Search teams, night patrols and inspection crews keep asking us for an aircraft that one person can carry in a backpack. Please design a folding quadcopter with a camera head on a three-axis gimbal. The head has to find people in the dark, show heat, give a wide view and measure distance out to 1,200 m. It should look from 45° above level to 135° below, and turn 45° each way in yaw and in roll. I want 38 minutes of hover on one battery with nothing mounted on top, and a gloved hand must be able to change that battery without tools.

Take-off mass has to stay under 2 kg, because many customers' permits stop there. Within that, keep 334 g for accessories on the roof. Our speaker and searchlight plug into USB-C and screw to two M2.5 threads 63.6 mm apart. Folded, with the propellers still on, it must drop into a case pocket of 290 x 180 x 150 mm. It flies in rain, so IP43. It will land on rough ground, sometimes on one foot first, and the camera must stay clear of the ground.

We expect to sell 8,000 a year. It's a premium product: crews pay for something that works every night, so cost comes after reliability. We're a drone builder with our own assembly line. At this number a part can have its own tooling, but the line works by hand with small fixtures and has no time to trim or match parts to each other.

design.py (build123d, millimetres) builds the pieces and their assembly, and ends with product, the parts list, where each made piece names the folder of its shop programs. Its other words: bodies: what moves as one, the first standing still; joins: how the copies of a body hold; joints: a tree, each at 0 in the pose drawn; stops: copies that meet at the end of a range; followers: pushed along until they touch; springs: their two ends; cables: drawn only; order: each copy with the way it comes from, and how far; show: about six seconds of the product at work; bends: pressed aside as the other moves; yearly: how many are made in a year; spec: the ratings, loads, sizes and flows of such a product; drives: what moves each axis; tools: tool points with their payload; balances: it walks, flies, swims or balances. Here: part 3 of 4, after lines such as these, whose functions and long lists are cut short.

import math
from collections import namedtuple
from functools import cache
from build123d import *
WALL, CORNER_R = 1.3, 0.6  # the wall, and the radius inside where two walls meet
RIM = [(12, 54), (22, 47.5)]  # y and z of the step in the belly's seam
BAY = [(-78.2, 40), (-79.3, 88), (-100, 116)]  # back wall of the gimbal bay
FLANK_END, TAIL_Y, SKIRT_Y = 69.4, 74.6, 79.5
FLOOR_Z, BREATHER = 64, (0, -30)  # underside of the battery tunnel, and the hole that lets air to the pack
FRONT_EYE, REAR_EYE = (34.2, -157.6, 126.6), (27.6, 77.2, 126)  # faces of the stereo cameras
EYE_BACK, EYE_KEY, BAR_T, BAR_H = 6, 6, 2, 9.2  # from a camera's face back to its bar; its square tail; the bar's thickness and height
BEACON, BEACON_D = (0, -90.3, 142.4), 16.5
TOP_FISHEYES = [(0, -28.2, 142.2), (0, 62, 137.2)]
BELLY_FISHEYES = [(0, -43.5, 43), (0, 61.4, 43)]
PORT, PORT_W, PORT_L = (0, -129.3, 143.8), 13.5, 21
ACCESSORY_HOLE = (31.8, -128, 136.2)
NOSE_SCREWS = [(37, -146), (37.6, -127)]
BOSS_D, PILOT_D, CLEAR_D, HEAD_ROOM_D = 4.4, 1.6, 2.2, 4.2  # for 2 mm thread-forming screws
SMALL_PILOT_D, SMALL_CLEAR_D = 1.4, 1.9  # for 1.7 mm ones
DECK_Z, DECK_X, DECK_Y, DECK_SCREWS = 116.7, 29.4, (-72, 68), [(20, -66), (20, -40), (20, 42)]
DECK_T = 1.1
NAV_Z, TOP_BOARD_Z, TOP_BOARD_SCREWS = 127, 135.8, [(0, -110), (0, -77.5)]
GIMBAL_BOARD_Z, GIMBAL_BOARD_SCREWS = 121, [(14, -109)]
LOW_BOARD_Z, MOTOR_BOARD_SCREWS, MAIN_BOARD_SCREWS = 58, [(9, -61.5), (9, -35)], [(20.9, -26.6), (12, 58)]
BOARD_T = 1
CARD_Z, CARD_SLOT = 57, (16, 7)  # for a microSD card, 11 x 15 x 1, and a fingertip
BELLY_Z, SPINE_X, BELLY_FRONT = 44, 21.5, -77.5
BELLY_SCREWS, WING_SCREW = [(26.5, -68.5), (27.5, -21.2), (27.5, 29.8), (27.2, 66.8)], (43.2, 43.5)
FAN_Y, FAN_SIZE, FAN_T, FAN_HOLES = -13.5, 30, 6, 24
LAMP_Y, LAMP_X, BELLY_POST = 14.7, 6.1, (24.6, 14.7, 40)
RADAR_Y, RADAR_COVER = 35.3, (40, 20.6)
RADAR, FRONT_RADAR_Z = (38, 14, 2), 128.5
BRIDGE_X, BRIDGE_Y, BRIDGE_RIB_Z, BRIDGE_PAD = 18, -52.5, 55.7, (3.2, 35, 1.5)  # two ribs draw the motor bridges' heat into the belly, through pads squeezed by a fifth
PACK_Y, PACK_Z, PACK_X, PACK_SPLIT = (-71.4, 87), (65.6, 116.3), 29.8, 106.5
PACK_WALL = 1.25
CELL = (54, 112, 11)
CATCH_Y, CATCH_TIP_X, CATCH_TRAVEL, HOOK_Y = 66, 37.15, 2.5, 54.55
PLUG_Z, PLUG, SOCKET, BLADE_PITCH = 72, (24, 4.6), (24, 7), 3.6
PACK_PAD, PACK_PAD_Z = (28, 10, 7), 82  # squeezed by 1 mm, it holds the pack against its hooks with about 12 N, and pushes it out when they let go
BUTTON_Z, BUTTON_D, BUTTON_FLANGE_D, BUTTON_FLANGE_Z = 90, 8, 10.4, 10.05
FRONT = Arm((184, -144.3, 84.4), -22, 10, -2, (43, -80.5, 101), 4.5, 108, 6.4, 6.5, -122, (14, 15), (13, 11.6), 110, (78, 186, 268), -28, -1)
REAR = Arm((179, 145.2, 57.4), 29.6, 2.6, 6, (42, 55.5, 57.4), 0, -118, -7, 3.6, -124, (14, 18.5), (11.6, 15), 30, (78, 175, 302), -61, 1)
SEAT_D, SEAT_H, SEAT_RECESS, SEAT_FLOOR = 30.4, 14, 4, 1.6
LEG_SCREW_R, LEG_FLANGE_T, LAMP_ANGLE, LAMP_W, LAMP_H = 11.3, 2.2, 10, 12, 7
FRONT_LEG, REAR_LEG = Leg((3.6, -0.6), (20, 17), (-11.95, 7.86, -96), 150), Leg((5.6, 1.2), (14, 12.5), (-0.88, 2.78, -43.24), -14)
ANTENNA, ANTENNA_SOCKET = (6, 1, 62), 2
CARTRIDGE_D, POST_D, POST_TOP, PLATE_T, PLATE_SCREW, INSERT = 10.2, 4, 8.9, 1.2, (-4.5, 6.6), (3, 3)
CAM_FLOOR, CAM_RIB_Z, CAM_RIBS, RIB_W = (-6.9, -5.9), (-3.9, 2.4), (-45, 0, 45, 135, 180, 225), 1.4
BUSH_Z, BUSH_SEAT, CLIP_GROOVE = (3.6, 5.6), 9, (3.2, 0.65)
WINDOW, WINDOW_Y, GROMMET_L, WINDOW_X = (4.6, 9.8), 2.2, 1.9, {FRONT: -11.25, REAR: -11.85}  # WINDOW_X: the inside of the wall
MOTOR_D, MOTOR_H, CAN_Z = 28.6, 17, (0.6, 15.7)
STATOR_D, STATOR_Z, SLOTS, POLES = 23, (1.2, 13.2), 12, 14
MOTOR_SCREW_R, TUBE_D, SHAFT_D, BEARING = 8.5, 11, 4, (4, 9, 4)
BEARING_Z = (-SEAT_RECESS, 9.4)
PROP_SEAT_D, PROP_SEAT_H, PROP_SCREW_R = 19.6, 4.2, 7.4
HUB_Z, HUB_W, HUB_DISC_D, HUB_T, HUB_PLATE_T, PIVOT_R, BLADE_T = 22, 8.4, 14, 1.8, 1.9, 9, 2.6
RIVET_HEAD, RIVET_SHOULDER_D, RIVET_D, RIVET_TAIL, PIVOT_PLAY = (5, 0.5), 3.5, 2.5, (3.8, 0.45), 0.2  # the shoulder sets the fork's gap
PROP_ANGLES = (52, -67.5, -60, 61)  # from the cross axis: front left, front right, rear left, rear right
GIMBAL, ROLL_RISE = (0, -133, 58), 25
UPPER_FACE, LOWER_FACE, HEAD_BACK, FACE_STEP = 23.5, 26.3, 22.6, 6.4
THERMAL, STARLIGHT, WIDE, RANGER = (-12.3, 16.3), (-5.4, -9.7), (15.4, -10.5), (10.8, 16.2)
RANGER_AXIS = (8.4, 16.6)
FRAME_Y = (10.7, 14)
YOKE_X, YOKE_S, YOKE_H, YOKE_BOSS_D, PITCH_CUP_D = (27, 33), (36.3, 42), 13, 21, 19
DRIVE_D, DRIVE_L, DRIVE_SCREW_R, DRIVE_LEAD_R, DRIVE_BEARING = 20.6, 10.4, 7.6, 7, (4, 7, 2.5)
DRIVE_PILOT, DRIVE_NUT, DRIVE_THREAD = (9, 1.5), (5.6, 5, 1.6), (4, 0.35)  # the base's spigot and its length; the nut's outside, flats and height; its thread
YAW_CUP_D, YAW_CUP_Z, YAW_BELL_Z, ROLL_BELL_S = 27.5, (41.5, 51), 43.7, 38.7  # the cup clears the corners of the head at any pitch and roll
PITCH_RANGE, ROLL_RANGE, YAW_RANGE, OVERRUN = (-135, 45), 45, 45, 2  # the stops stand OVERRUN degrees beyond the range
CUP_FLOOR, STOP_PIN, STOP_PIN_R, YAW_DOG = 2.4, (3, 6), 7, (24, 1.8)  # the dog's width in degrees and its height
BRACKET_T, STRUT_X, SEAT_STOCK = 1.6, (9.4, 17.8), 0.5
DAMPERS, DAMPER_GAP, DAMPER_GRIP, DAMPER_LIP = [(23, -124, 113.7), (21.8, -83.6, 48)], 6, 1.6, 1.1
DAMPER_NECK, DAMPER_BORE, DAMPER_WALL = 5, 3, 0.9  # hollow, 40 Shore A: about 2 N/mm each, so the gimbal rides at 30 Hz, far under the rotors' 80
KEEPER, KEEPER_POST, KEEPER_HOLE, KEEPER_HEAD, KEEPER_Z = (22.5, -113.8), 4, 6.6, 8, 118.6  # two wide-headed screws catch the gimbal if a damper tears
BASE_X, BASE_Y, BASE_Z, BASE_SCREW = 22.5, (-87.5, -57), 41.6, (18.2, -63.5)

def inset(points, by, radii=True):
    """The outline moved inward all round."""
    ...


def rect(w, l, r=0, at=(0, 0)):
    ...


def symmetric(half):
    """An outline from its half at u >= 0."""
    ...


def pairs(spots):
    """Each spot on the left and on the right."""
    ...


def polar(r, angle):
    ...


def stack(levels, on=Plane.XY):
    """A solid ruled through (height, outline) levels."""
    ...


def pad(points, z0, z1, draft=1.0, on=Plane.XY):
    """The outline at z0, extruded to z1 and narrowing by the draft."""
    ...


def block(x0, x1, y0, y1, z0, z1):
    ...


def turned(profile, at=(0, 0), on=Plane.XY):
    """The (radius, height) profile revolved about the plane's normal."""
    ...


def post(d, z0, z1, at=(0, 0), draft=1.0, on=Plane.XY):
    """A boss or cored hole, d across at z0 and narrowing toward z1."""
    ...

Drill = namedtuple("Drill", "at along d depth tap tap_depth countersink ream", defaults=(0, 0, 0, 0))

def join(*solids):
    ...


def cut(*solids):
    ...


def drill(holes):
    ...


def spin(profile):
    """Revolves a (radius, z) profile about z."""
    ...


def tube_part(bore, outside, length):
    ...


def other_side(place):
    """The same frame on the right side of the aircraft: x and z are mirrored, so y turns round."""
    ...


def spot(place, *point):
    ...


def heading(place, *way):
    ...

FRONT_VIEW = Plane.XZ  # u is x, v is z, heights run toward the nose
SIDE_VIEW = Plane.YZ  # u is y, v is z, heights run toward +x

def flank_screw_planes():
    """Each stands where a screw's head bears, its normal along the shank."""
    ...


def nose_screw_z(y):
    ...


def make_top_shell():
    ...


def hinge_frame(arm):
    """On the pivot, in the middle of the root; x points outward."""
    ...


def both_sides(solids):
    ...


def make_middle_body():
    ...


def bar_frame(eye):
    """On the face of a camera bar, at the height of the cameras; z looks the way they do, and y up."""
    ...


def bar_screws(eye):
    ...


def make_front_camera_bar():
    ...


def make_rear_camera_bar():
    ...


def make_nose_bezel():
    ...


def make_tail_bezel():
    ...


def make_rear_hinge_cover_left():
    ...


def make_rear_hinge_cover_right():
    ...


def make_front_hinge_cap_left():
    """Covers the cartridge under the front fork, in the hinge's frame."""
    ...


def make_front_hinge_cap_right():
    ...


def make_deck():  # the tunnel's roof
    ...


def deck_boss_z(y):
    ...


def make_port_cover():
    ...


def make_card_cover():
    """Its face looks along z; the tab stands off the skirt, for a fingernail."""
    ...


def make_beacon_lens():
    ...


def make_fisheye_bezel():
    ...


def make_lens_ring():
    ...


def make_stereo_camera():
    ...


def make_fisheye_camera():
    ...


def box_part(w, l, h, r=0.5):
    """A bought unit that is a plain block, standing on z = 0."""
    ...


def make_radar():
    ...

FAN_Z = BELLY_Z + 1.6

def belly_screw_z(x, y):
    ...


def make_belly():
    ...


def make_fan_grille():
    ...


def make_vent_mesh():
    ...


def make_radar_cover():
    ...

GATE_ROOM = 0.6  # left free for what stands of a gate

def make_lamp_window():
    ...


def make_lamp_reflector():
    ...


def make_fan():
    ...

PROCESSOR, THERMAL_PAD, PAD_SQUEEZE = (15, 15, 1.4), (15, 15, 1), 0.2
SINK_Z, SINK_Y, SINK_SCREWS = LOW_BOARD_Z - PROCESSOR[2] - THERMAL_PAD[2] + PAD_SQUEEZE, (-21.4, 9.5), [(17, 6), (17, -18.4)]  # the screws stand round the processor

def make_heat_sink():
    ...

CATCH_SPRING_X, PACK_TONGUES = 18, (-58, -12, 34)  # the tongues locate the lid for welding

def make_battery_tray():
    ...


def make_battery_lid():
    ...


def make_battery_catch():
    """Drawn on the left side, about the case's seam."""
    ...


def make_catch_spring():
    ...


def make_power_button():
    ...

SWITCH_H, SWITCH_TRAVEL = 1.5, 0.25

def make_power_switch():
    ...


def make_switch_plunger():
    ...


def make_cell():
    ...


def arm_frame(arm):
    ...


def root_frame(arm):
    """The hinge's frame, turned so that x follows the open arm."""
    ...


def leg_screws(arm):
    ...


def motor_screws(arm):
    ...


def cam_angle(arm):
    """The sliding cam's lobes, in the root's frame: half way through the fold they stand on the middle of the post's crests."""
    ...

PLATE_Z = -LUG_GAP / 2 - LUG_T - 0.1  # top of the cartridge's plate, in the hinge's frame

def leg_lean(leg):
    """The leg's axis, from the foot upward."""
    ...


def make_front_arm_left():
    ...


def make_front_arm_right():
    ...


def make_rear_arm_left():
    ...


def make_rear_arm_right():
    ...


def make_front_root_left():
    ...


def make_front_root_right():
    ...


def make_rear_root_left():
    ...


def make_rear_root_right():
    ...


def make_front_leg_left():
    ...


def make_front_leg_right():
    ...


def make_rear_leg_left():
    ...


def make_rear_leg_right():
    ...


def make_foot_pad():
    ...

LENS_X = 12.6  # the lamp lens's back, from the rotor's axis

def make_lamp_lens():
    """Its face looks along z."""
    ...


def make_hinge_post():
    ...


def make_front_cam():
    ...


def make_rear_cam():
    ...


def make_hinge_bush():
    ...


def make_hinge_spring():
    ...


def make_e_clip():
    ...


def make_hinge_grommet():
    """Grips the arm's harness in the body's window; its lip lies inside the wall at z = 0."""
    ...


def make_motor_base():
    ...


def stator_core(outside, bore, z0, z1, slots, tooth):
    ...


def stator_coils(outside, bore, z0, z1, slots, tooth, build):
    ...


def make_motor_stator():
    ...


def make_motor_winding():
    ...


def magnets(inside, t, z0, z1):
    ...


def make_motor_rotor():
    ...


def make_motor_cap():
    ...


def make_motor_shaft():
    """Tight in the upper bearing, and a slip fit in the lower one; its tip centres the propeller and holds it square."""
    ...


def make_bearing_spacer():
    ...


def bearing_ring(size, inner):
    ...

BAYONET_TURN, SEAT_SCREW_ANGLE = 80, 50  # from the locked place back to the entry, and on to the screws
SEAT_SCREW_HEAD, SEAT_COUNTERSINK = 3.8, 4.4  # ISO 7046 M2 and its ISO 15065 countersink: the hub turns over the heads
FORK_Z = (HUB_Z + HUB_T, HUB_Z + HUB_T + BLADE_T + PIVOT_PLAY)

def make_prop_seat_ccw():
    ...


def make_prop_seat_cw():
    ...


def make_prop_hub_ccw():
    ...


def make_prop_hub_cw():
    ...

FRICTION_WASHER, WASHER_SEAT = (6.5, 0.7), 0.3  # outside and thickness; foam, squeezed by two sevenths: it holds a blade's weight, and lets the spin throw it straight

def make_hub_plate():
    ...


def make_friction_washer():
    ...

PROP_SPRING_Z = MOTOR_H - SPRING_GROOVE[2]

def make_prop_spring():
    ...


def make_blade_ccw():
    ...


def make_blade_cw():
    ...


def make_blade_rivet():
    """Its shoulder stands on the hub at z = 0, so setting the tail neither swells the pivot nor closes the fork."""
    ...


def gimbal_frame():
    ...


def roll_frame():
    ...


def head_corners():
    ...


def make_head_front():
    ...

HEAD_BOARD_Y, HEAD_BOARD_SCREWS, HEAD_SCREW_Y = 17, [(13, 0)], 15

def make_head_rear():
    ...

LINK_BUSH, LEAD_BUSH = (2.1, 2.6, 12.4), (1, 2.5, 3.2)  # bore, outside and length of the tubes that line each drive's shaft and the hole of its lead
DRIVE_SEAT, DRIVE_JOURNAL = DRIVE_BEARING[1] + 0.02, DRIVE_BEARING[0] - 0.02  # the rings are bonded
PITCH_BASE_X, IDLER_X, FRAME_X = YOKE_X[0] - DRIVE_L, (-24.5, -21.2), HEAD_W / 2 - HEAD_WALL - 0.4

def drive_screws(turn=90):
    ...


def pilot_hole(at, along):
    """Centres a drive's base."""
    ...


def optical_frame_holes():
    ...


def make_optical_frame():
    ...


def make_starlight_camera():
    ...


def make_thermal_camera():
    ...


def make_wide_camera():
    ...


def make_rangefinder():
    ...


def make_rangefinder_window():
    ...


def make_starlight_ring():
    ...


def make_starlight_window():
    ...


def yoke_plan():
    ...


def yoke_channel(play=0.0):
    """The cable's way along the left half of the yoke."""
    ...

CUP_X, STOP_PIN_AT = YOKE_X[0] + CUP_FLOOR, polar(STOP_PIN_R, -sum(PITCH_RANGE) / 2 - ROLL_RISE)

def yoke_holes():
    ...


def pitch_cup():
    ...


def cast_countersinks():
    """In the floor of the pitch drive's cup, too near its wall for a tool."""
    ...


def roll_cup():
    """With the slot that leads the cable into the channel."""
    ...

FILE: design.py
def yoke_casting():
    (x0, x1), (s0, s1), h = YOKE_X, YOKE_S, YOKE_H / 2
    plan = yoke_plan()
    with BuildPart() as yoke:
        add(stack([(-h, inset(plan, 0.7)), (-h + 0.6, inset(plan, 0.14)), (0, plan), (h - 0.6, inset(plan, 0.14)), (h, inset(plan, 0.7))]))
        r, roof = YOKE_BOSS_D / 2, 14 * math.tan(math.radians(1.4))
        boss = turned([(0, x0 - 1), (r, x0 - 1), (r, x1 - 0.4), (r - 0.4, x1), (0, x1)], on=SIDE_VIEW) \
            & pad([(x0 - SEAT_STOCK, 0), (x0 - SEAT_STOCK + roof, -14), (x1 + 1, -14), (x1 + 1, 14), (x0 - SEAT_STOCK + roof, 14)], -14, 14, 0, FRONT_VIEW)
        hub = post(25, -s0 + 1, -s1, draft=0, on=FRONT_VIEW) & pad([(s0, 0), (s0 + roof, -14), (s1 + 1, -14), (s1 + 1, 14), (s0 + roof, 14)], -14, 14, 0, SIDE_VIEW)
        join(*both_sides([boss]), hub)
        cut(*both_sides([pitch_cup(), pad(yoke_channel(), -2, h + 1, -0.8)]), roll_cup(), *cast_countersinks())
    return yoke.part


def make_yoke():
    with BuildPart() as yoke:
        add(yoke_casting())
        cut(block(-YOKE_X[0], YOKE_X[0], -14, YOKE_BOSS_D / 2 + 0.5, -14, 14))  # both seats are milled flat
        drill(yoke_holes())
    return yoke.part


def make_channel_cover():
    """Its gated end stops short of the channel's, in the bead of glue."""
    plan = yoke_channel(-0.05)
    with BuildPart() as cover:
        add(pad(plan, -0.6, 0.6, 0))
        split(bisect_by=SIDE_VIEW.offset(min(x for x, *_ in plan) + GATE_ROOM))
    return cover.part


def make_pitch_cap():
    return spin([(0, 0.8), (8.3, 0.8), (8.3, 0), (9.48, 0), (9.48, 1.7), (9.2, 2), (0, 2)])


IDLER_PIN = [(0, -0.8), (3.6, -0.8), (3.6, 0), (2.775, 0), (2.775, 2.2), (2.5, 2.5), (2.5, 5.1), (DRIVE_JOURNAL / 2, 5.1), (DRIVE_JOURNAL / 2, 7.6), (1.7, 7.9), (0, 7.9)]


def make_idler_pin():
    return spin(IDLER_PIN)


def make_stop_pin():
    r, length = STOP_PIN[0] / 2, STOP_PIN[1]
    return spin([(0, 0), (r - 0.3, 0), (r, 0.3), (r, length - 0.3), (r - 0.3, length), (0, length)])


PAD_S = (ROLL_BELL_S + DRIVE_L, ROLL_BELL_S + DRIVE_L + 1.9)
NECK, NECK_X = [(13, 43.4, 48.2), (23, 38.6, 43.2), (33.6, 35.2, 39.8)], 7.6  # y, underside and top of the yaw arm's neck; its half width


def along_roll(s, v):
    """y and z of a place s along the roll axis and v above it."""
    c, n = math.cos(math.radians(ROLL_RISE)), math.sin(math.radians(ROLL_RISE))
    return s * c - v * n, s * n + v * c


def yaw_arm_holes():
    roll = Rot(ROLL_RISE, 0, 0)
    return [*(Drill((x, y, YAW_CUP_Z[0]), (0, 0, 1), 1.8, 3, countersink=3.1) for x, y in drive_screws(270)),
            *(Drill(spot(roll, x, PAD_S[1], z), heading(roll, 0, -1, 0), 1.8, 2.4, countersink=3.2) for x, z in drive_screws(270)),
            pilot_hole(spot(roll, 0, PAD_S[1], 0), heading(roll, 0, -1, 0)), Drill(spot(roll, 0, PAD_S[1], DRIVE_LEAD_R), heading(roll, 0, -1, 0), LEAD_BUSH[1], 2.4)]


def neck_profile():
    return [(y, low) for y, low, _ in NECK] + [along_roll(PAD_S[0], 13.6), along_roll(PAD_S[0], 8)], [(y, high) for y, _, high in NECK] + [along_roll(PAD_S[1] + 0.6, 15), along_roll(PAD_S[1], 8)]


def rear_sector(angle, z0, z1):
    """A wedge about the yaw axis, opening to the rear."""
    return pad([(0, 0), polar(30, 90 - angle / 2), (0, 30), polar(30, 90 + angle / 2)], z0, z1, 0)


def yaw_arm_casting():
    (z0, z1), r = YAW_CUP_Z, YAW_CUP_D / 2
    under, over = neck_profile()
    with BuildPart() as arm:
        add(turned([(0, z0), (r - 0.6, z0), (r, z0 + 0.6), (r - 0.25, z1), (0, z1)]))
        join(Solid.make_loft([Wire.make_polygon([(NECK_X, *low), (NECK_X - 0.4, *high), (0.4 - NECK_X, *high), (-NECK_X, *low)]) for low, high in zip([(10, under[0][1] + 1), *under[1:]], [(10, over[0][1] + 1), *over[1:]])], ruled=True),
             Rot(ROLL_RISE, 0, 0) * post(22.6, -PAD_S[0], -PAD_S[1], draft=0, on=FRONT_VIEW))
        cut(post(2 * r - 3.6, YAW_BELL_Z, z1 + 1, draft=-2))
        cut(rear_sector(2 * (YAW_RANGE + OVERRUN) + YAW_DOG[0], z1 + 0.2 - YAW_DOG[1], z1 + 1))  # the notch whose ends stop the bracket's dog
        cut(pad([(-2, z0 + 0.95), (11, z0 + 0.95), (13.4, over[0][1] - 2), *((y - 0.4, z - 1.9) for y, z in over[1:4]), (over[3][0] + 3, over[3][1] - 1.9), (over[3][0] + 3, 60), (-2, 60)], -1.5, 1.5, 0, SIDE_VIEW)
            & pad(symmetric([(1.15, 30), (1.45, 52)]), -50, 5, 0, FRONT_VIEW))  # cable groove
    return arm.part


def make_yaw_arm():
    with BuildPart() as arm:
        add(yaw_arm_casting())
        drill(yaw_arm_holes())
    return arm.part


BRACKET_Z = GIMBAL[2] + YAW_BELL_Z + DRIVE_L
STRUT = [(-111.6, BRACKET_Z), (-102.5, BRACKET_Z - 1.8), (-84.4, 88), (-82.6, 76), (-81.4, 54.5)]  # the front of the bracket's legs
FOOT_Z = DAMPERS[1][2] + DAMPER_GAP


def bracket_holes():
    top = BRACKET_Z + BRACKET_T
    return [*(Drill((x, GIMBAL[1] + y, top), (0, 0, -1), 1.8, 2.4, countersink=3.2) for x, y in drive_screws(90)), pilot_hole((*GIMBAL[:2], top), (0, 0, -1)),
            *(Drill((x, y, KEEPER_Z), (0, 0, -1), 1.6, 5.2, 2, 4.6) for x, y in pairs([KEEPER]))]


def strut_flutes():
    return [pad([(-85, 86.5), (-83.4, 86.5), (-83.1, 77), (-85, 77)], x - 0.55, x + 0.55, 0, SIDE_VIEW) & pad(rect(1.1, 9, 0, (x, -84)), 77, 86.5, 1.2)
            for x in (sum(STRUT_X) / 2 + 2 * k for k in (-1, 0, 1))]


def bracket_casting():
    (x0, x1), z, (top, low) = STRUT_X, BRACKET_Z, DAMPERS
    back = [(-111.6, z + BRACKET_T), (-101.4, z), (-82.3, 89), (-80.4, 76.2), (-79.6, FOOT_Z)]
    with BuildPart() as bracket:
        add(pad(symmetric([(10, GIMBAL[1] - 12.4, 7), (14, top[1] - 5, 2), (top[0] + 4.2, top[1] - 4.2, 3), (top[0] + 4.2, top[1] + 4, 3), (KEEPER[0] + 2.4, -111.6, 2)]), z, z + BRACKET_T, 0))
        join(*(post(KEEPER_POST, KEEPER_Z, z + 1, at, -1.5) for at in pairs([KEEPER])))
        rim = GIMBAL[2] + YAW_CUP_Z[1] + 0.5
        join(post(YAW_CUP_D - 0.4, z + BRACKET_T, rim, GIMBAL, 2))
        join(Pos(*GIMBAL[:2]) * (rear_sector(YAW_DOG[0], rim - YAW_DOG[1], rim) & post(YAW_CUP_D - 0.7, rim, 100, draft=2)))
        front = [*STRUT[:-1], (STRUT[-1][0], FOOT_Z)]
        strut = pad([*front, *back[::-1]], 0, 30, 0, SIDE_VIEW) & pad([(x0, FOOT_Z), (x1, FOOT_Z), (x1 - 0.9, z + 3), (x0 + 0.9, z + 3)], 60, 130, 0, FRONT_VIEW)
        foot = [(x1, low[1] - 4, 0.5), (low[0] + 4, low[1] - 4, 3), (low[0] + 4, low[1] + 3.8, 3), (x1 - 1, low[1] + 3.8), (x1 - 1, low[1] + 2.4), (x1, low[1] + 2.4)]
        join(*both_sides([strut, pad(foot, FOOT_Z, FOOT_Z + DAMPER_GRIP, 0)]))
        cut(post(DRIVE_D + 1.6, z, 100, GIMBAL, -2), post(DRIVE_PILOT[0] - 1, 100, 120, GIMBAL, 0), post(LEAD_BUSH[1], 100, 120, (0, GIMBAL[1] - DRIVE_LEAD_R), 0),
            *(post(DAMPER_NECK, at[2] - 3, at[2] + 10, at, 0) for at in pairs(DAMPERS)))
        cut(*both_sides(strut_flutes()))
    return bracket.part


def make_gimbal_bracket():
    with BuildPart() as bracket:
        add(bracket_casting())
        drill(bracket_holes())
    return bracket.part


def make_gimbal_base():
    (y0, y1), low = BASE_Y, DAMPERS[1]
    plan, seat = rect(2 * BASE_X, y1 - y0, 2, (0, (y0 + y1) / 2)), low[2] - DAMPER_GRIP - DAMPER_LIP
    with BuildPart() as base:
        add(stack([(BELLY_Z, plan), (BASE_Z + 0.5, inset(plan, 0.05)), (BASE_Z, inset(plan, 0.55))]))
        cut(*both_sides([pad([(y0 - 1, BASE_Z + 1.3), (y0 + 8, BASE_Z + 1.1), (y0 + 11, BASE_Z - 0.2), (y0 - 1, BASE_Z - 0.2)], 13.2, 30, 0, SIDE_VIEW)]))  # the front corners are set back
        join(*both_sides([pad(rect(11.6, 8, 2.5, (low[0] - 2, low[1] + 0.1)), BELLY_Z, seat, 0), post(DAMPER_BORE + 0.2, seat, low[2], low)]))  # each peg grips a damper's bore
        cut(pad(rect(16, 2.8, 1.3, (0, y0 + 3.6)), 40, 50, 0),
            *(post(CLEAR_D, 40, 50, at, 0) for at in pairs([BASE_SCREW])), *(post(HEAD_ROOM_D, BELLY_Z - 1.1, 40, at, -1) for at in pairs([BASE_SCREW])))
    return base.part


def make_damper():
    neck, bore, g, t = DAMPER_NECK / 2, DAMPER_BORE / 2, DAMPER_GAP, DAMPER_GRIP
    half = [(bore, 0.9), (bore, -t - DAMPER_LIP), (neck + 0.2, -t - DAMPER_LIP), (neck + 0.8, -t), (neck, -t), (neck, 0), (neck + 0.7, 0), (neck + 0.7, 0.6), (bore + DAMPER_WALL + 0.2, 1)]
    belly = 3.9
    return spin([*half, (belly, g / 2, 2), *((r, g - z) for r, z in half[::-1]), (belly - 1.2 * DAMPER_WALL, g / 2, 1.2)])


# ---- One size of direct drive for all three axes, its base on z = 0
DRIVE_FLANGE, DRIVE_TUBE_D, DRIVE_STATOR_D, DRIVE_STATOR_Z, DRIVE_CAN_Z, DRIVE_CAN_T = 1.6, 8.4, 17.9, (3.7, 7.7), (3, 9.7), 0.5
DRIVE_BEARING_Z, DRIVE_ROOF, DRIVE_BORE = (0.3 - DRIVE_PILOT[1], 6), DRIVE_L - 1.7, LINK_BUSH[1]
DRIVE_TOP, DRIVE_LAND = DRIVE_BEARING_Z[1] + DRIVE_BEARING[2], (DRIVE_BEARING_Z[0] + DRIVE_BEARING[2], DRIVE_BEARING_Z[1])
DRIVE_TIP, PILOT_R = DRIVE_BEARING_Z[0] - DRIVE_NUT[2], DRIVE_PILOT[0] / 2 - 0.02
DRIVE_BASE = [(3, DRIVE_LAND[0]), (DRIVE_SEAT / 2, DRIVE_LAND[0]), (DRIVE_SEAT / 2, 0.2 - DRIVE_PILOT[1]), (DRIVE_SEAT / 2 + 0.2, -DRIVE_PILOT[1]),
              (PILOT_R - 0.3, -DRIVE_PILOT[1]), (PILOT_R, 0.3 - DRIVE_PILOT[1]), (PILOT_R, 0), (DRIVE_D / 2 - 0.3, 0), (DRIVE_D / 2, 0.3), (DRIVE_D / 2, DRIVE_FLANGE),
              (DRIVE_TUBE_D / 2, DRIVE_FLANGE), (DRIVE_TUBE_D / 2, DRIVE_TOP), (DRIVE_SEAT / 2 + 0.2, DRIVE_TOP), (DRIVE_SEAT / 2, DRIVE_TOP - 0.2), (DRIVE_SEAT / 2, DRIVE_LAND[1]), (3, DRIVE_LAND[1])]
DRIVE_SPIGOT = DRIVE_D / 2 - DRIVE_CAN_T - 0.02
DRIVE_BELL = [(DRIVE_BORE / 2, DRIVE_TIP), (1.79, DRIVE_TIP), (DRIVE_JOURNAL / 2, DRIVE_TIP + 0.2), (DRIVE_JOURNAL / 2, DRIVE_TOP), (2.4, DRIVE_TOP), (2.4, DRIVE_ROOF),
              (DRIVE_SPIGOT - 0.2, DRIVE_ROOF), (DRIVE_SPIGOT, DRIVE_ROOF + 0.2), (DRIVE_SPIGOT, DRIVE_CAN_Z[1]), (DRIVE_D / 2, DRIVE_CAN_Z[1]), (DRIVE_D / 2, DRIVE_L),
              (DRIVE_BORE / 2 + 0.8, DRIVE_L), (DRIVE_BORE / 2, DRIVE_L - 0.8)]  # one piece with its hollow shaft, whose tip is threaded
DRIVE_NUT_PROFILE = [(DRIVE_THREAD[0] / 2, 0), (DRIVE_NUT[0] / 2, 0), (DRIVE_NUT[0] / 2, DRIVE_NUT[2] - 0.4), (2.4, DRIVE_NUT[2]), (DRIVE_THREAD[0] / 2, DRIVE_NUT[2])]


def drive_base_holes():
    return [*(Drill((x, y, 0), (0, 0, 1), 1.25, 3.4, 1.6, 2.6) for x, y in drive_screws(0)), Drill((-DRIVE_LEAD_R, 0, 0), (0, 0, 1), LEAD_BUSH[1], 2)]


def drive_bell_holes():
    return [Drill((x, y, DRIVE_L), (0, 0, -1), 1.25, 3.4, 1.6, 2.6) for x, y in drive_screws(180)]


def make_drive_base():
    with BuildPart() as base:
        add(spin(DRIVE_BASE))
        drill(drive_base_holes())
    return base.part


def make_drive_bell():
    with BuildPart() as bell:
        add(spin(DRIVE_BELL))
        drill(drive_bell_holes())
    return bell.part


def make_drive_nut():
    """Bears on the inner ring alone: it keeps the bell on, and preloads the two bearings against the base's land."""
    outside, flats, height = DRIVE_NUT
    with BuildPart() as nut:
        add(spin(DRIVE_NUT_PROFILE))
        with BuildSketch():
            with GridLocations(0, flats + 1, 1, 2):
                Rectangle(outside, 1)
        extrude(amount=height / 2, mode=Mode.SUBTRACT)
    return nut.part


def make_drive_stator():
    return stator_core(DRIVE_STATOR_D, DRIVE_TUBE_D + 0.04, *DRIVE_STATOR_Z, SLOTS, 1)


def make_drive_winding():
    return stator_coils(DRIVE_STATOR_D, DRIVE_TUBE_D, *DRIVE_STATOR_Z, SLOTS, 1, 0.5)


def make_drive_rotor():
    r, (z0, z1) = DRIVE_D / 2, DRIVE_CAN_Z
    with BuildPart() as rotor:
        add(spin([(r - DRIVE_CAN_T, z0), (r, z0), (r, z1), (r - DRIVE_CAN_T, z1)]))
        magnets(DRIVE_STATOR_D + 0.4, 0.75, z0 + 0.2, DRIVE_STATOR_Z[1] + 0.3)
    return rotor.part


# ---- Boards, all: width, length, thickness, holes and their diameter, about the board's middle
Board = namedtuple("Board", "w l t holes hole_d")
MOTOR_BOARD_Y, MAIN_BOARD_Y, NAV_BOARD_Y, TOP_BOARD_Y, GIMBAL_BOARD_Y = -54, 21, -45, -107, -106
RADIO_AT, BACKUP_AT, CARD_SOCKET_Y = (12, 41), (-12.4, 41), 69.6
RADIO, BACKUP, PATCH_Y, PATCH = (20, 24, 3.2), (20, 24, 10), -53, (25, 25, 4)
PROCESSOR_Y, PLUG_Y, PACK_BOARD_Y = -6.4, -73.9, 71.5
PHASE_X, PHASE_Y = 22, {FRONT: (-67.5, -61.5, -55.5), REAR: (-49.5, -43.5, -37.5)}
CABLE_NOTCH, COAX_AT = (14.5, -70.6), (21.2, 24.5)  # the inner corner of the motor board's two notches; the antenna sockets
SOCKETS = {  # x and y of each, and the angle that its mouth is turned from the nose toward the left. Those of the two low boards all face the belly
    "link out": (0, -45, 180), "gimbal power out": (0, -57, 0), "front left lamp": (9.9, -68, 90), "front right lamp": (-9.9, -68, -90),
    "link in": (0, -26.2, 0), "to gimbal": (-12.9, -24.7, 0), "to navigation": (13.2, -24.7, 0), "rear left lamp": (19, 58, 90), "rear right lamp": (-19, 58, -90),
    "fan": (-15, 14, 180), "landing lamps": (-5, 14, 180), "lower radar": (5, 13.6, 180), "lower front fisheye": (16, 13.6, 180), "lower rear fisheye": (-2, 58, 90),
    "gimbal in": (-11, -90.6, 180), "gimbal power in": (0, -89.6, 180), "to top": (11, -90.6, 180), "top in": (0, -100.5, 180), "beacon": (-1, -86, -90),
    "front radar": (0, -121.5, 0), "front left eye": (11, -121.5, 0), "front right eye": (-11, -121.5, 0), "yaw": (-11.4, -123.2, 0), "roll": (11.4, -123.2, 0), "head": (0, -123.2, 0),
    "navigation in": (10, -64.5, 0), "inertial unit": (0, -36, 0), "upper front fisheye": (0, -35, 180), "rear radar": (-10.5, -35, 180),
    "upper rear fisheye": (5, -25.4, 180), "upper radar": (-5, -25.4, 180), "rear left eye": (15.5, -25.4, 180), "rear right eye": (-15.5, -25.4, 180)}
HEAD_SOCKETS = {"starlight": (-5.4, -12), "thermal": (-10, 12), "rangefinder": (8, 12), "wide": (12, -12), "link": (13.6, -5.6), "pitch": (10, 5.6)}
TAB_X, TAB_Z, OUTPUT_X, OUTPUT_Z, SENSE_X, SENSE_Z = 12, (71, 78, 85, 92), 18.5, (92, 99), -19, (88, 95)  # on the battery board


def about(spots, y0):
    return [(x, y - y0) for x, y in spots]


MOTOR_BOARD = Board(47.6, 45, BOARD_T, about(pairs(MOTOR_BOARD_SCREWS), MOTOR_BOARD_Y), CLEAR_D)
MAIN_BOARD = Board(47.6, 102, BOARD_T, about(pairs(MAIN_BOARD_SCREWS + SINK_SCREWS), MAIN_BOARD_Y), CLEAR_D)
NAV_BOARD = Board(48, 50, BOARD_T, about(pairs(DECK_SCREWS[:2]), NAV_BOARD_Y), CLEAR_D)
TOP_BOARD = Board(16, 66, BOARD_T, about(TOP_BOARD_SCREWS, TOP_BOARD_Y), SMALL_CLEAR_D)
GIMBAL_BOARD = Board(34, 42, BOARD_T, about(pairs(GIMBAL_BOARD_SCREWS), GIMBAL_BOARD_Y), SMALL_CLEAR_D)
HEAD_BOARD = Board(42, 35, BOARD_T, pairs(HEAD_BOARD_SCREWS), 1.8)
PACK_BOARD = Board(50, 42, BOARD_T, [], 0)
LANDING_LAMP_BOARD = Board(28, 14, BOARD_T, [], 0)
ARM_LAMP_BOARD = Board(9.8, 6.4, 0.8, [], 0)
BEACON_BOARD = (9, 1.6)
HALL_BOARD_D, HALL_BOARD_T, HALL_SENSOR = (DRIVE_D + 0.2, DRIVE_TUBE_D + 0.2), 0.6, (9.2, 45)  # the sensors lie under the magnets and between two teeth


def bare_board(board):
    with BuildPart() as piece:
        with BuildSketch():
            RectangleRounded(board.w, board.l, 1)
            for at in board.holes:
                with Locations(at):
                    Circle(board.hole_d / 2, mode=Mode.SUBTRACT)
        extrude(amount=board.t)
    return piece.part


def make_motor_board():
    """The leads from above pass its front corners, and are plugged or soldered from below."""
    x, y = CABLE_NOTCH
    with BuildPart() as board:
        add(bare_board(MOTOR_BOARD))
        cut(*(pad(rect(20, 20, 1, at), -1, 2, 0) for at in pairs([(x + 10, y - MOTOR_BOARD_Y - 10)])))
    return board.part


def make_main_board():
    return bare_board(MAIN_BOARD)


def make_navigation_board():
    return bare_board(NAV_BOARD)


def make_top_board():
    return bare_board(TOP_BOARD)


def make_gimbal_board():
    return bare_board(GIMBAL_BOARD)


def make_head_board():
    return bare_board(HEAD_BOARD)


def make_battery_board():
    return bare_board(PACK_BOARD)


def make_landing_lamp_board():
    return bare_board(LANDING_LAMP_BOARD)


def make_arm_lamp_board():
    return bare_board(ARM_LAMP_BOARD)


def make_beacon_board():
    """Stands in the dome, so that the lamp is above the shell and shines all round."""
    with BuildPart() as board:
        with BuildSketch():
            Circle(BEACON_BOARD[0] / 2)
        extrude(amount=BEACON_BOARD[1])
    return board.part


def make_hall_board():
    with BuildPart() as board:
        with BuildSketch():
            Circle(HALL_BOARD_D[0] / 2)
            Circle(HALL_BOARD_D[1] / 2, mode=Mode.SUBTRACT)
            with PolarLocations(DRIVE_SCREW_R + 2.5, 3):
                SlotCenterToCenter(4, 3.4, mode=Mode.SUBTRACT)
            with Locations((-DRIVE_LEAD_R, 0)):
                Circle(0.75, mode=Mode.SUBTRACT)
        extrude(amount=HALL_BOARD_T)
    return board.part


def make_battery_plug():
    """Stands on the motor board; six blades with tapered tips point to the rear."""
    z = PLUG_Z - LOW_BOARD_Z - BOARD_T
    with BuildPart() as plug:
        add(pad(rect(*PLUG, 0.5), 0, z + 3.5, 0))
        with GridLocations(BLADE_PITCH, 0, 6, 1):
            add(stack([(-y, rect(t, h, 0, (0, z))) for y, t, h in ((PLUG[1] / 2, 0.6, 4), (6.8, 0.6, 4), (8, 0.2, 3))], FRONT_VIEW))
    return plug.part


def make_battery_socket():
    """The slots' mouths are flared by more than the pack's play in its guides."""
    with BuildPart() as socket:
        add(pad(rect(*SOCKET, 0.5), 0, -6.8, 0, FRONT_VIEW))
        with GridLocations(BLADE_PITCH, 0, 6, 1):
            cut(stack([(-y, rect(t, h)) for y, t, h in ((0, 1.9, 5.6), (1.1, 0.64, 4.4), (6, 0.64, 4.4))], FRONT_VIEW))
    return socket.part


def make_usb_socket():
    with BuildPart() as socket:  # USB Type-C receptacle: 8.34 x 2.56 mouth, 6.69 x 0.7 tongue
        add(pad(rect(3.2, 8.94, 1.3), 0, 5.6, 0))
        cut(pad(rect(2.56, 8.34, 1.1), 0.6, 6, 0))
        join(pad(rect(0.7, 6.69), 0, 4.8, 0))
    return socket.part


def make_card_socket():
    with BuildPart() as socket:  # microSD: the card is 11 wide and 1 thick
        add(pad(rect(12.4, 14, 0.3), 0, 1.8, 0))
        cut(block(-5.6, 5.6, -5.5, 8, 0.45, 1.55))
    return socket.part


# ---- Screws
def recess(d, z):
    return [pad(rect(w, l), z + 0.1, z - 0.45 * d, 0) for w, l in ((d * 1.05, d * 0.24), (d * 0.24, d * 1.05))]


def pan_screw(d, length, head_d, head_h, point=0.12):
    with BuildPart() as screw:
        add(turned([(0, -length), (d * (0.1 if point > 0.5 else 0.38), -length), (d / 2, -length + d * point), (d / 2, 0), (head_d / 2, 0), (head_d / 2, head_h * 0.5), (head_d * 0.33, head_h), (0, head_h)]))
        cut(*recess(d, head_h))
    return screw.part


def threaded_insert(d, outside, length):
    return spin([(d / 2, 0), (outside / 2, 0), (outside / 2, -length), (d / 2, -length)])


def tapping_screw(d, length):
    return pan_screw(d, length, 1.9 * d, 0.83 * d, 0.8)


def countersunk_screw(d, length, head_d):
    with BuildPart() as screw:
        add(turned([(0, -length), (d * 0.38, -length), (d / 2, -length + d * 0.12), (d / 2, (d - head_d) / 2), (head_d / 2, 0), (0, 0)]))
        cut(*recess(d * 0.9, 0))
    return screw.part


def cap_screw(d, length, head_d, key):
    with BuildPart() as screw:
        add(turned([(0, -length), (d * 0.38, -length), (d / 2, -length + d * 0.12), (d / 2, 0), (head_d / 2, 0), (head_d / 2, d), (0, d)]))
        with BuildSketch(Plane.XY.offset(d)):
            RegularPolygon(key / 2, 6, major_radius=False)
        extrude(amount=-0.55 * d, mode=Mode.SUBTRACT)
    return screw.part


# ---- Where things stand. Arms count front left, front right, rear left, rear right
Corner = namedtuple("Corner", "name arm side seat hinge root rotor spin")


def corner(name, arm, side, prop_angle):
    seat, hinge, root = (frame if side > 0 else other_side(frame) for frame in (arm_frame(arm), hinge_frame(arm), root_frame(arm)))
    return Corner(name, arm, side, seat, hinge, root, prop_angle - side * arm.heading, side * arm.spin)


CORNERS = [corner(name, arm, side, angle) for (name, arm, side), angle in
           zip((("front left", FRONT, 1), ("front right", FRONT, -1), ("rear left", REAR, 1), ("rear right", REAR, -1)), PROP_ANGLES)]
DOWN = Rot(180, 0, 0)  # of a screw: where its head looks


def looking(at, way, x_dir=None):
    return Plane(origin=at, x_dir=x_dir, z_dir=way).location


def on_seat(c, x, y, z):
    """A place given for the left arm, on either arm."""
    return c.seat * Pos(x, c.side * y, z)


def stator_place(c):
    return c.seat * Rot(0, 0, c.side * c.arm.lobes)


def rotor_place(c):
    return c.seat * Rot(0, 0, c.rotor)


def prop_seat_place(c):
    return rotor_place(c) * Rot(0, 0, 90)


def bell_place(c):
    return rotor_place(c) * Rot(0, 0, -c.spin * SEAT_SCREW_ANGLE)


def blade_places(c):
    return [rotor_place(c) * Rot(0, 0, turn) * Pos(PIVOT_R, 0, FORK_Z[0] + BLADE_T / 2) for turn in (0, 180)]


def lamp_place(c):
    return c.seat * Rot(0, 0, c.side * LAMP_ANGLE) * looking((LENS_X, 0, -SEAT_H + LAMP_H / 2), (1, 0, 0), (0, 1, 0))


def leg_of(c):
    return FRONT_LEG if c.arm is FRONT else REAR_LEG


def foot_place(c):
    return on_seat(c, *leg_of(c).foot) * Rot(0, 0, c.side * leg_of(c).turn)


def leg_way(c):
    way = leg_lean(leg_of(c))
    return Vector(way.X, c.side * way.Y, way.Z)


def antenna_place(c):
    return on_seat(c, *FRONT_LEG.foot) * looking((0, 0, 0), leg_way(c), leg_way(c).cross(Vector(0, 0, 1))) * Pos(0, 0, 3.4 - ANTENNA_SOCKET)


def cam_place(c):
    return c.root * Rot(0, 0, c.side * cam_angle(c.arm))


def grommet_place(c):
    return c.hinge * looking((WINDOW_X[c.arm], c.side * math.copysign(WINDOW_Y, c.arm.fold), 0), (1, 0, 0), (0, 1, 0))

def hinge_insert_places(c):
    return [c.hinge * Pos(PLATE_SCREW[0], side * PLATE_SCREW[1], PLATE_Z + 0.1) * DOWN for side in (1, -1)]


def hinge_screw_places(c):
    return [c.hinge * Pos(PLATE_SCREW[0], side * PLATE_SCREW[1], PLATE_Z - PLATE_T - (0.9 if c.arm is FRONT else 0)) * DOWN for side in (1, -1)]


EYES = [*(looking((x, y + 1.6, z), (0, -1, 0)) for x, y, z in pairs([FRONT_EYE])), *(looking((x, y - 1.6, z), (0, 1, 0)) for x, y, z in pairs([REAR_EYE]))]
FISHEYES = [*(Pos(*at) for at in TOP_FISHEYES), *(Pos(*at) * DOWN for at in BELLY_FISHEYES)]
RADARS = [looking((0, FRONT_EYE[1] + EYE_BACK, FRONT_RADAR_Z), (0, -1, 0), (1, 0, 0)), looking((0, TAIL_Y, REAR_EYE[2] + 0.8), (0, -1, 0), (1, 0, 0)),
          Pos(0, 13, 137) * DOWN, Pos(0, RADAR_Y, BELLY_Z + WALL)]
CATCHES = [Pos(0, 0, PACK_SPLIT), Pos(0, 0, PACK_SPLIT) * Rot(0, 180, 0)]
CATCH_SPRINGS = [looking((side * CATCH_SPRING_X, CATCH_Y, PACK_SPLIT), (side, 0, 0)) for side in (1, -1)]
CARD_COVER = looking((0, SKIRT_Y - 0.35, CARD_Z), (0, 1, 0), (1, 0, 0))
BAY_LEAN = (BAY[1][0] - BAY[0][0]) / (BAY[1][1] - BAY[0][1])
PACK_PAD_PLACE = looking((0, BAY[0][0] + 1.1 * WALL + BAY_LEAN * (PACK_PAD_Z - BAY[0][1]), PACK_PAD_Z), (0, 1, -BAY_LEAN), (1, 0, 0))
SWITCH = looking((0, PACK_BOARD_Y + BOARD_T, BUTTON_Z), (0, 1, 0), (1, 0, 0))
PACK_FLOOR, CELL_Y = PACK_Z[0] + PACK_WALL, -6.2
DRIVE_BASES = [looking((*GIMBAL[:2], BRACKET_Z), (0, 0, -1), (0, 1, 0)), roll_frame() * looking((0, PAD_S[0], 0), (0, -1, 0), (0, 0, -1)),
               gimbal_frame() * looking((PITCH_BASE_X, 0, 0), (1, 0, 0), (0, 1, 0))]
DRIVE_BELLS = [*DRIVE_BASES[:2], roll_frame() * looking((PITCH_BASE_X, 0, 0), (1, 0, 0), (0, 1, 0))]


def in_head(at, depth):
    """At (x, z) of the head's face, depth ahead of the pitch axis, looking forward."""
    return gimbal_frame() * looking((at[0], -depth, at[1]), (0, -1, 0), (1, 0, 0))


def screws_in(place, holes):
    """Where the M1.6 heads seat in the countersinks."""
    return [place * looking(hole.at, -Vector(hole.along)) * Pos(0, 0, (3 - hole.countersink) / 2) for hole in holes if hole.countersink]


DRIVE_SCREWS = [*screws_in(Pos(), bracket_holes()), *screws_in(gimbal_frame(), yaw_arm_holes()), *screws_in(roll_frame(), yoke_holes()), *screws_in(gimbal_frame(), optical_frame_holes())]


if __name__ == "__main__":
    FL, FR, RL, RR = CORNERS
    tapping = {size: tapping_screw(*size) for size in ((1.7, 5), (1.7, 6), (1.7, 8), (2, 5), (2, 6), (2, 8))}
    blade_ccw, blade_cw, hub_ccw, hub_cw, seat_ccw, seat_cw = make_blade_ccw(), make_blade_cw(), make_prop_hub_ccw(), make_prop_hub_cw(), make_prop_seat_ccw(), make_prop_seat_cw()
    ccw, cw = [c for c in CORNERS if c.spin > 0], [c for c in CORNERS if c.spin < 0]

    def copies(piece, places):
        return [place * piece for place in places]

    def each(piece, place):
        return copies(piece, [place(c) for c in CORNERS])

    assembly = Compound(children=[
        Pos() * make_middle_body(),  # Middle body-1
        Pos() * make_top_shell(),  # Top shell-1
        Pos() * make_nose_bezel(),  # Nose bezel-1
        Pos() * make_tail_bezel(),  # Tail bezel-1
        Pos() * make_deck(),  # Deck-1
        Pos(*PORT) * make_port_cover(),  # Port cover-1
        CARD_COVER * make_card_cover(),  # Card cover-1
        Pos(*BEACON) * make_beacon_lens(),  # Beacon lens-1
        Pos(*BEACON) * make_beacon_board(),  # Beacon board-1
        *copies(make_lens_ring(), EYES),  # Lens ring
        *copies(make_stereo_camera(), EYES),  # Stereo camera
        bar_frame(FRONT_EYE).location * make_front_camera_bar(),  # Front camera bar-1
        bar_frame(REAR_EYE).location * make_rear_camera_bar(),  # Rear camera bar-1
        *copies(tapping[1.7, 6], [bar_frame(eye).location * Pos(x, y, -BAR_T) * DOWN for eye in (FRONT_EYE, REAR_EYE) for x, y in bar_screws(eye)]),  # Bar screw
        *copies(make_fisheye_bezel(), FISHEYES),  # Fisheye bezel
        *copies(make_fisheye_camera(), FISHEYES),  # Fisheye camera
        *copies(make_radar(), RADARS),  # Radar
        *copies(threaded_insert(2.5, 3.5, 4), [Pos(*at) for at in pairs([ACCESSORY_HOLE])]),  # Accessory insert
        *copies(threaded_insert(2, *INSERT), [*(place for c in CORNERS for place in hinge_insert_places(c)), *(Pos(x, y, RIM[1][1]) * DOWN for x, y in pairs([WING_SCREW]))]),  # Lug insert
        RL.hinge * make_rear_hinge_cover_left(),  # Rear hinge cover left-1
        RR.hinge * make_rear_hinge_cover_right(),  # Rear hinge cover right-1
        FL.hinge * make_front_hinge_cap_left(),  # Front hinge cap left-1
        FR.hinge * make_front_hinge_cap_right(),  # Front hinge cap right-1
        Pos() * make_belly(),  # Belly-1
        Pos(0, FAN_Y, BELLY_Z - 1.6) * make_fan_grille(),  # Fan grille-1
        Pos(0, RADAR_Y, BELLY_Z) * make_radar_cover(),  # Radar cover-1
        Pos(0, LAMP_Y, BELLY_Z - 0.8) * make_lamp_reflector(),  # Lamp reflector-1
        Pos(0, LAMP_Y, BELLY_Z - 0.8) * make_lamp_window(),  # Lamp window-1
        Pos(0, LAMP_Y, BELLY_Z + 2.6 + BOARD_T) * DOWN * make_landing_lamp_board(),  # Landing lamp board-1
        Pos(0, FAN_Y, FAN_Z) * make_fan(),  # Fan-1
        Pos() * make_heat_sink(),  # Heat sink-1
        Pos(0, PROCESSOR_Y, SINK_Z - PAD_SQUEEZE) * box_part(*THERMAL_PAD),  # Thermal pad-1
        Pos(0, PROCESSOR_Y, LOW_BOARD_Z - PROCESSOR[2]) * box_part(*PROCESSOR),  # Processor-1
        *copies(box_part(*BRIDGE_PAD), [Pos(x, y, BRIDGE_RIB_Z) for x, y in pairs([(BRIDGE_X, BRIDGE_Y)])]),  # Bridge pad
        Pos() * make_vent_mesh(),  # Vent mesh-1
        Pos(*BREATHER, FLOOR_Z - 0.2) * spin([(0, 0), (6, 0), (6, 0.2), (0, 0.2)]),  # Breather patch-1
        PACK_PAD_PLACE * box_part(*PACK_PAD),  # Battery pad-1
        Pos(*RADIO_AT, LOW_BOARD_Z - RADIO[2]) * box_part(*RADIO),  # Radio module-1
        Pos(*BACKUP_AT, LOW_BOARD_Z - BACKUP[2]) * box_part(*BACKUP, 2),  # Backup capacitor-1
        Pos(0, CARD_SOCKET_Y, LOW_BOARD_Z - 1.8) * make_card_socket(),  # Card socket-1
        Pos(0, MAIN_BOARD_Y, LOW_BOARD_Z + BOARD_T) * Rot(0, 180, 0) * make_main_board(),  # Main board-1
        Pos(0, MOTOR_BOARD_Y, LOW_BOARD_Z) * make_motor_board(),  # Motor board-1
        Pos(0, PLUG_Y, LOW_BOARD_Z + BOARD_T) * make_battery_plug(),  # Battery plug-1
        Pos(0, NAV_BOARD_Y, NAV_Z) * make_navigation_board(),  # Navigation board-1
        Pos(0, PATCH_Y, NAV_Z + BOARD_T) * box_part(*PATCH, 2.5),  # Satellite antenna-1
        Pos(0, PATCH_Y, DECK_Z + DECK_T) * box_part(16, 16, 1.5),  # Inertial pad-1
        Pos(0, PATCH_Y, DECK_Z + 2.6) * box_part(16, 16, 5, 1.5),  # Inertial unit-1
        Pos(0, TOP_BOARD_Y, TOP_BOARD_Z) * make_top_board(),  # Top board-1
        Pos(0, PORT[1], TOP_BOARD_Z + BOARD_T) * make_usb_socket(),  # Accessory socket-1
        Pos(0, GIMBAL_BOARD_Y, GIMBAL_BOARD_Z) * make_gimbal_board(),  # Gimbal board-1
        *copies(tapping[2, 6], [Pos(x, y, nose_screw_z(y) - 1.5) * DOWN for x, y in pairs(NOSE_SCREWS)]),  # Nose screw
        *copies(tapping[1.7, 8], [plane.location * DOWN for plane in flank_screw_planes()]),  # Flank screw
        *copies(tapping[2, 8], [Pos(x, y, deck_boss_z(y) - 1.2) * DOWN for x, y in pairs(DECK_SCREWS)]),  # Deck screw
        *copies(tapping[2, 5], [Pos(x, y, LOW_BOARD_Z) * DOWN for x, y in pairs(MOTOR_BOARD_SCREWS + MAIN_BOARD_SCREWS)]),  # Board screw
        *copies(tapping[1.7, 5], [Pos(x, y, TOP_BOARD_Z) * DOWN for x, y in TOP_BOARD_SCREWS]),  # Top board screw
        *copies(tapping[1.7, 5], [Pos(x, y, GIMBAL_BOARD_Z + BOARD_T) for x, y in pairs(GIMBAL_BOARD_SCREWS)]),  # Gimbal board screw
        *copies(tapping[2, 8], [Pos(x, y, belly_screw_z(x, y)) * DOWN for x, y in pairs(BELLY_SCREWS)]),  # Belly screw
        *copies(pan_screw(2, 5, 4, 1.6), [Pos(x, y, belly_screw_z(x, y)) * DOWN for x, y in pairs([WING_SCREW])]),  # Wing screw
        *copies(pan_screw(2, 8, 4, 1.6), [Pos(a * FAN_HOLES / 2, FAN_Y + a * FAN_HOLES / 2, FAN_Z + FAN_T) for a in (1, -1)]),  # Fan screw
        *copies(pan_screw(2, 4, 4, 1.6), [Pos(x, y, LOW_BOARD_Z + BOARD_T) for x, y in pairs(SINK_SCREWS)]),  # Sink screw

        Pos() * make_battery_tray(),  # Battery tray-1
        Pos() * make_battery_lid(),  # Battery lid-1
        *copies(make_cell(), [Pos(0, CELL_Y, PACK_FLOOR + k * CELL[2]) for k in range(4)]),  # Cell
        Pos(0, PACK_Y[0] + 0.4, PLUG_Z) * make_battery_socket(),  # Battery socket-1
        looking((0, PACK_BOARD_Y, PACK_FLOOR + PACK_BOARD.l / 2), (0, 1, 0), (1, 0, 0)) * make_battery_board(),  # Battery board-1
        SWITCH * make_power_switch(),  # Power switch-1
        SWITCH * make_switch_plunger(),  # Switch plunger-1
        SWITCH * Pos(0, 0, SWITCH_H) * make_power_button(),  # Power button-1
        looking((0, CELL_Y - CELL[1] / 2, PACK_FLOOR + 2 * CELL[2]), (0, -1, 0), (1, 0, 0)) * box_part(CELL[0] - 4, 4 * CELL[2] - 2, 2),  # Cell pad-1
        *copies(make_battery_catch(), CATCHES),  # Battery catch
        *copies(make_catch_spring(), CATCH_SPRINGS),  # Catch spring

        FL.seat * make_front_arm_left(),  # Front arm left-1
        FR.seat * make_front_arm_right(),  # Front arm right-1
        RL.seat * make_rear_arm_left(),  # Rear arm left-1
        RR.seat * make_rear_arm_right(),  # Rear arm right-1
        FL.root * make_front_root_left(),  # Front root left-1
        FR.root * make_front_root_right(),  # Front root right-1
        RL.root * make_rear_root_left(),  # Rear root left-1
        RR.root * make_rear_root_right(),  # Rear root right-1
        FL.seat * make_front_leg_left(),  # Front leg left-1
        FR.seat * make_front_leg_right(),  # Front leg right-1
        RL.seat * make_rear_leg_left(),  # Rear leg left-1
        RR.seat * make_rear_leg_right(),  # Rear leg right-1
        *each(make_foot_pad(), foot_place),  # Foot pad
        *each(make_lamp_lens(), lamp_place),  # Lamp lens
        *each(make_arm_lamp_board(), lambda c: lamp_place(c) * Pos(0, 0, -ARM_LAMP_BOARD.t)),  # Arm lamp board
        *copies(box_part(*ANTENNA, 0.2), [antenna_place(c) for c in (FL, FR)]),  # Leg antenna
        *copies(tapping[1.7, 6], [on_seat(c, x, y, -SEAT_H - 1.2) * DOWN for c in CORNERS for x, y in leg_screws(c.arm)]),  # Leg screw
        *each(make_hinge_post(), lambda c: c.hinge),  # Hinge post
        *copies(make_front_cam(), [cam_place(c) for c in (FL, FR)]),  # Front cam
        *copies(make_rear_cam(), [cam_place(c) for c in (RL, RR)]),  # Rear cam
        *each(make_hinge_spring(), lambda c: c.hinge * Pos(0, 0, CAM_FLOOR[1])),  # Hinge spring
        *each(make_hinge_bush(), lambda c: c.hinge),  # Hinge bush
        *each(make_e_clip(), lambda c: c.hinge * Pos(0, 0, BUSH_Z[1] + 0.02)),  # Hinge clip
        *each(make_hinge_grommet(), grommet_place),  # Hinge grommet
        *copies(pan_screw(2, 5, 4, 1.6), hinge_screw_places(FL) + hinge_screw_places(FR)),  # Front hinge screw
        *copies(pan_screw(2, 4, 4, 1.6), hinge_screw_places(RL) + hinge_screw_places(RR)),  # Rear hinge screw

        *each(make_motor_base(), stator_place),  # Motor base
        *each(make_motor_stator(), stator_place),  # Motor stator
        *each(make_motor_winding(), stator_place),  # Motor winding
        *copies(bearing_ring(BEARING, False), [c.seat * Pos(0, 0, z) for c in CORNERS for z in BEARING_Z]),  # Motor bearing outer
        *copies(bearing_ring(BEARING, True), [c.seat * Pos(0, 0, z) for c in CORNERS for z in BEARING_Z]),  # Motor bearing inner
        *each(make_bearing_spacer(), lambda c: c.seat * Pos(0, 0, BEARING_Z[0] + BEARING[2])),  # Bearing spacer
        *each(make_motor_rotor(), bell_place),  # Motor rotor
        *each(make_motor_cap(), bell_place),  # Motor cap
        *each(make_motor_shaft(), bell_place),  # Motor shaft
        *each(make_e_clip(), lambda c: c.seat * Pos(0, 0, BEARING_Z[0] - 0.62)),  # Shaft clip
        *copies(cap_screw(2.5, 5, 4.5, 2), [on_seat(c, x, y, -SEAT_RECESS - SEAT_FLOOR) * DOWN for c in CORNERS for x, y in motor_screws(c.arm)]),  # Motor screw
        *copies(seat_ccw, map(prop_seat_place, ccw)),  # Prop seat CCW
        *copies(seat_cw, map(prop_seat_place, cw)),  # Prop seat CW
        *copies(countersunk_screw(2, 6, SEAT_SCREW_HEAD), [bell_place(c) * Pos(0, side * PROP_SCREW_R, MOTOR_H + PROP_SEAT_H - (SEAT_COUNTERSINK - SEAT_SCREW_HEAD) / 2) for c in CORNERS for side in (1, -1)]),  # Seat screw
        *each(make_prop_spring(), lambda c: c.seat * Pos(0, 0, PROP_SPRING_Z)),  # Prop spring
        *copies(hub_ccw, map(rotor_place, ccw)),  # Prop hub CCW
        *copies(hub_cw, map(rotor_place, cw)),  # Prop hub CW
        *copies(blade_ccw, [place for c in ccw for place in blade_places(c)]),  # Blade CCW
        *copies(blade_cw, [place for c in cw for place in blade_places(c)]),  # Blade CW
        *each(make_hub_plate(), lambda c: rotor_place(c) * Pos(0, 0, FORK_Z[1])),  # Hub plate
        *copies(make_friction_washer(), [place * Pos(0, 0, BLADE_T / 2 + PIVOT_PLAY + WASHER_SEAT - FRICTION_WASHER[1]) for c in CORNERS for place in blade_places(c)]),  # Friction washer
        *copies(make_blade_rivet(), [place * Pos(0, 0, -BLADE_T / 2) for c in CORNERS for place in blade_places(c)]),  # Blade rivet

        Pos() * make_gimbal_base(),  # Gimbal base-1
        *copies(pan_screw(2, 5, 4, 1.6), [Pos(x, y, BELLY_Z - 1.1) * DOWN for x, y in pairs([BASE_SCREW])]),  # Gimbal base screw
        *copies(make_damper(), [Pos(*at) for at in pairs(DAMPERS)]),  # Damper
        Pos() * make_gimbal_bracket(),  # Gimbal bracket-1
        *copies(pan_screw(2, 4, KEEPER_HEAD, 0.8), [Pos(x, y, KEEPER_Z) for x, y in pairs([KEEPER])]),  # Keeper screw
        gimbal_frame() * make_yaw_arm(),  # Yaw arm-1
        roll_frame() * make_yoke(),  # Yoke-1
        *copies(make_channel_cover(), [roll_frame() * Pos(0, 0, YOKE_H / 2 - 0.6) * Rot(0, turn, 0) for turn in (0, 180)]),  # Channel cover
        *copies(make_pitch_cap(), [gimbal_frame() * looking((side * (YOKE_X[1] - 1.7), 0, 0), (side, 0, 0)) for side in (1, -1)]),  # Pitch cap
        gimbal_frame() * looking((-CUP_X, 0, 0), (1, 0, 0)) * make_idler_pin(),  # Idler pin-1
        roll_frame() * looking((-FRAME_X - 0.2, *STOP_PIN_AT), (-1, 0, 0)) * make_stop_pin(),  # Stop pin-1
        *copies(make_drive_base(), DRIVE_BASES),  # Drive base
        *copies(make_hall_board(), [place * Pos(0, 0, DRIVE_FLANGE) for place in DRIVE_BASES]),  # Hall board
        *copies(tube_part(LINK_BUSH[0], LINK_BUSH[1] - 0.04, LINK_BUSH[2]), [place * Pos(0, 0, DRIVE_TIP) for place in DRIVE_BELLS]),  # Link grommet
        *copies(tube_part(LEAD_BUSH[0], LEAD_BUSH[1] - 0.04, LEAD_BUSH[2]), [place * Pos(-DRIVE_LEAD_R, 0, DRIVE_FLANGE - LEAD_BUSH[2]) for place in DRIVE_BASES]),  # Lead grommet
        *copies(make_drive_stator(), DRIVE_BASES),  # Drive stator
        *copies(make_drive_winding(), DRIVE_BASES),  # Drive winding
        *copies(make_drive_rotor(), DRIVE_BELLS),  # Drive rotor
        *copies(make_drive_bell(), DRIVE_BELLS),  # Drive bell
        *copies(make_drive_nut(), [place * Pos(0, 0, DRIVE_TIP) for place in DRIVE_BELLS]),  # Drive nut
        *copies(bearing_ring(DRIVE_BEARING, False), [*(place * Pos(0, 0, z) for place in DRIVE_BASES for z in DRIVE_BEARING_Z), gimbal_frame() * looking((IDLER_X[0] + 0.2, 0, 0), (1, 0, 0))]),  # Drive bearing outer
        *copies(bearing_ring(DRIVE_BEARING, True), [*(place * Pos(0, 0, z) for place in DRIVE_BASES for z in DRIVE_BEARING_Z), gimbal_frame() * looking((IDLER_X[0] + 0.2, 0, 0), (1, 0, 0))]),  # Drive bearing inner
        *copies(countersunk_screw(1.6, 4, 3), DRIVE_SCREWS),  # Drive screw
        gimbal_frame() * make_head_front(),  # Head front-1
        gimbal_frame() * make_head_rear(),  # Head rear-1
        gimbal_frame() * make_optical_frame(),  # Optical frame-1
        in_head(STARLIGHT, FRAME_Y[0]) * make_starlight_camera(),  # Starlight camera-1
        in_head(THERMAL, FRAME_Y[0]) * make_thermal_camera(),  # Thermal camera-1
        in_head(WIDE, FRAME_Y[1]) * make_wide_camera(),  # Wide camera-1
        in_head(RANGER_AXIS, FRAME_Y[0]) * make_rangefinder(),  # Rangefinder-1
        in_head(RANGER, UPPER_FACE - 1.2) * make_rangefinder_window(),  # Rangefinder window-1
        in_head(STARLIGHT, LOWER_FACE - 2.8) * make_starlight_ring(),  # Starlight ring-1
        in_head(STARLIGHT, LOWER_FACE - 2) * make_starlight_window(),  # Starlight window-1
        in_head((0, 0), -HEAD_BOARD_Y - BOARD_T) * make_head_board(),  # Head board-1
        *copies(pan_screw(1.6, 3, 3.2, 1.3), [in_head(at, -HEAD_BOARD_Y) for at in pairs(HEAD_BOARD_SCREWS)]),  # Head board screw
        *copies(cap_screw(2, 20, 3.8, 1.5), [in_head(at, -HEAD_SCREW_Y) * DOWN for at in head_corners()]),  # Head screw
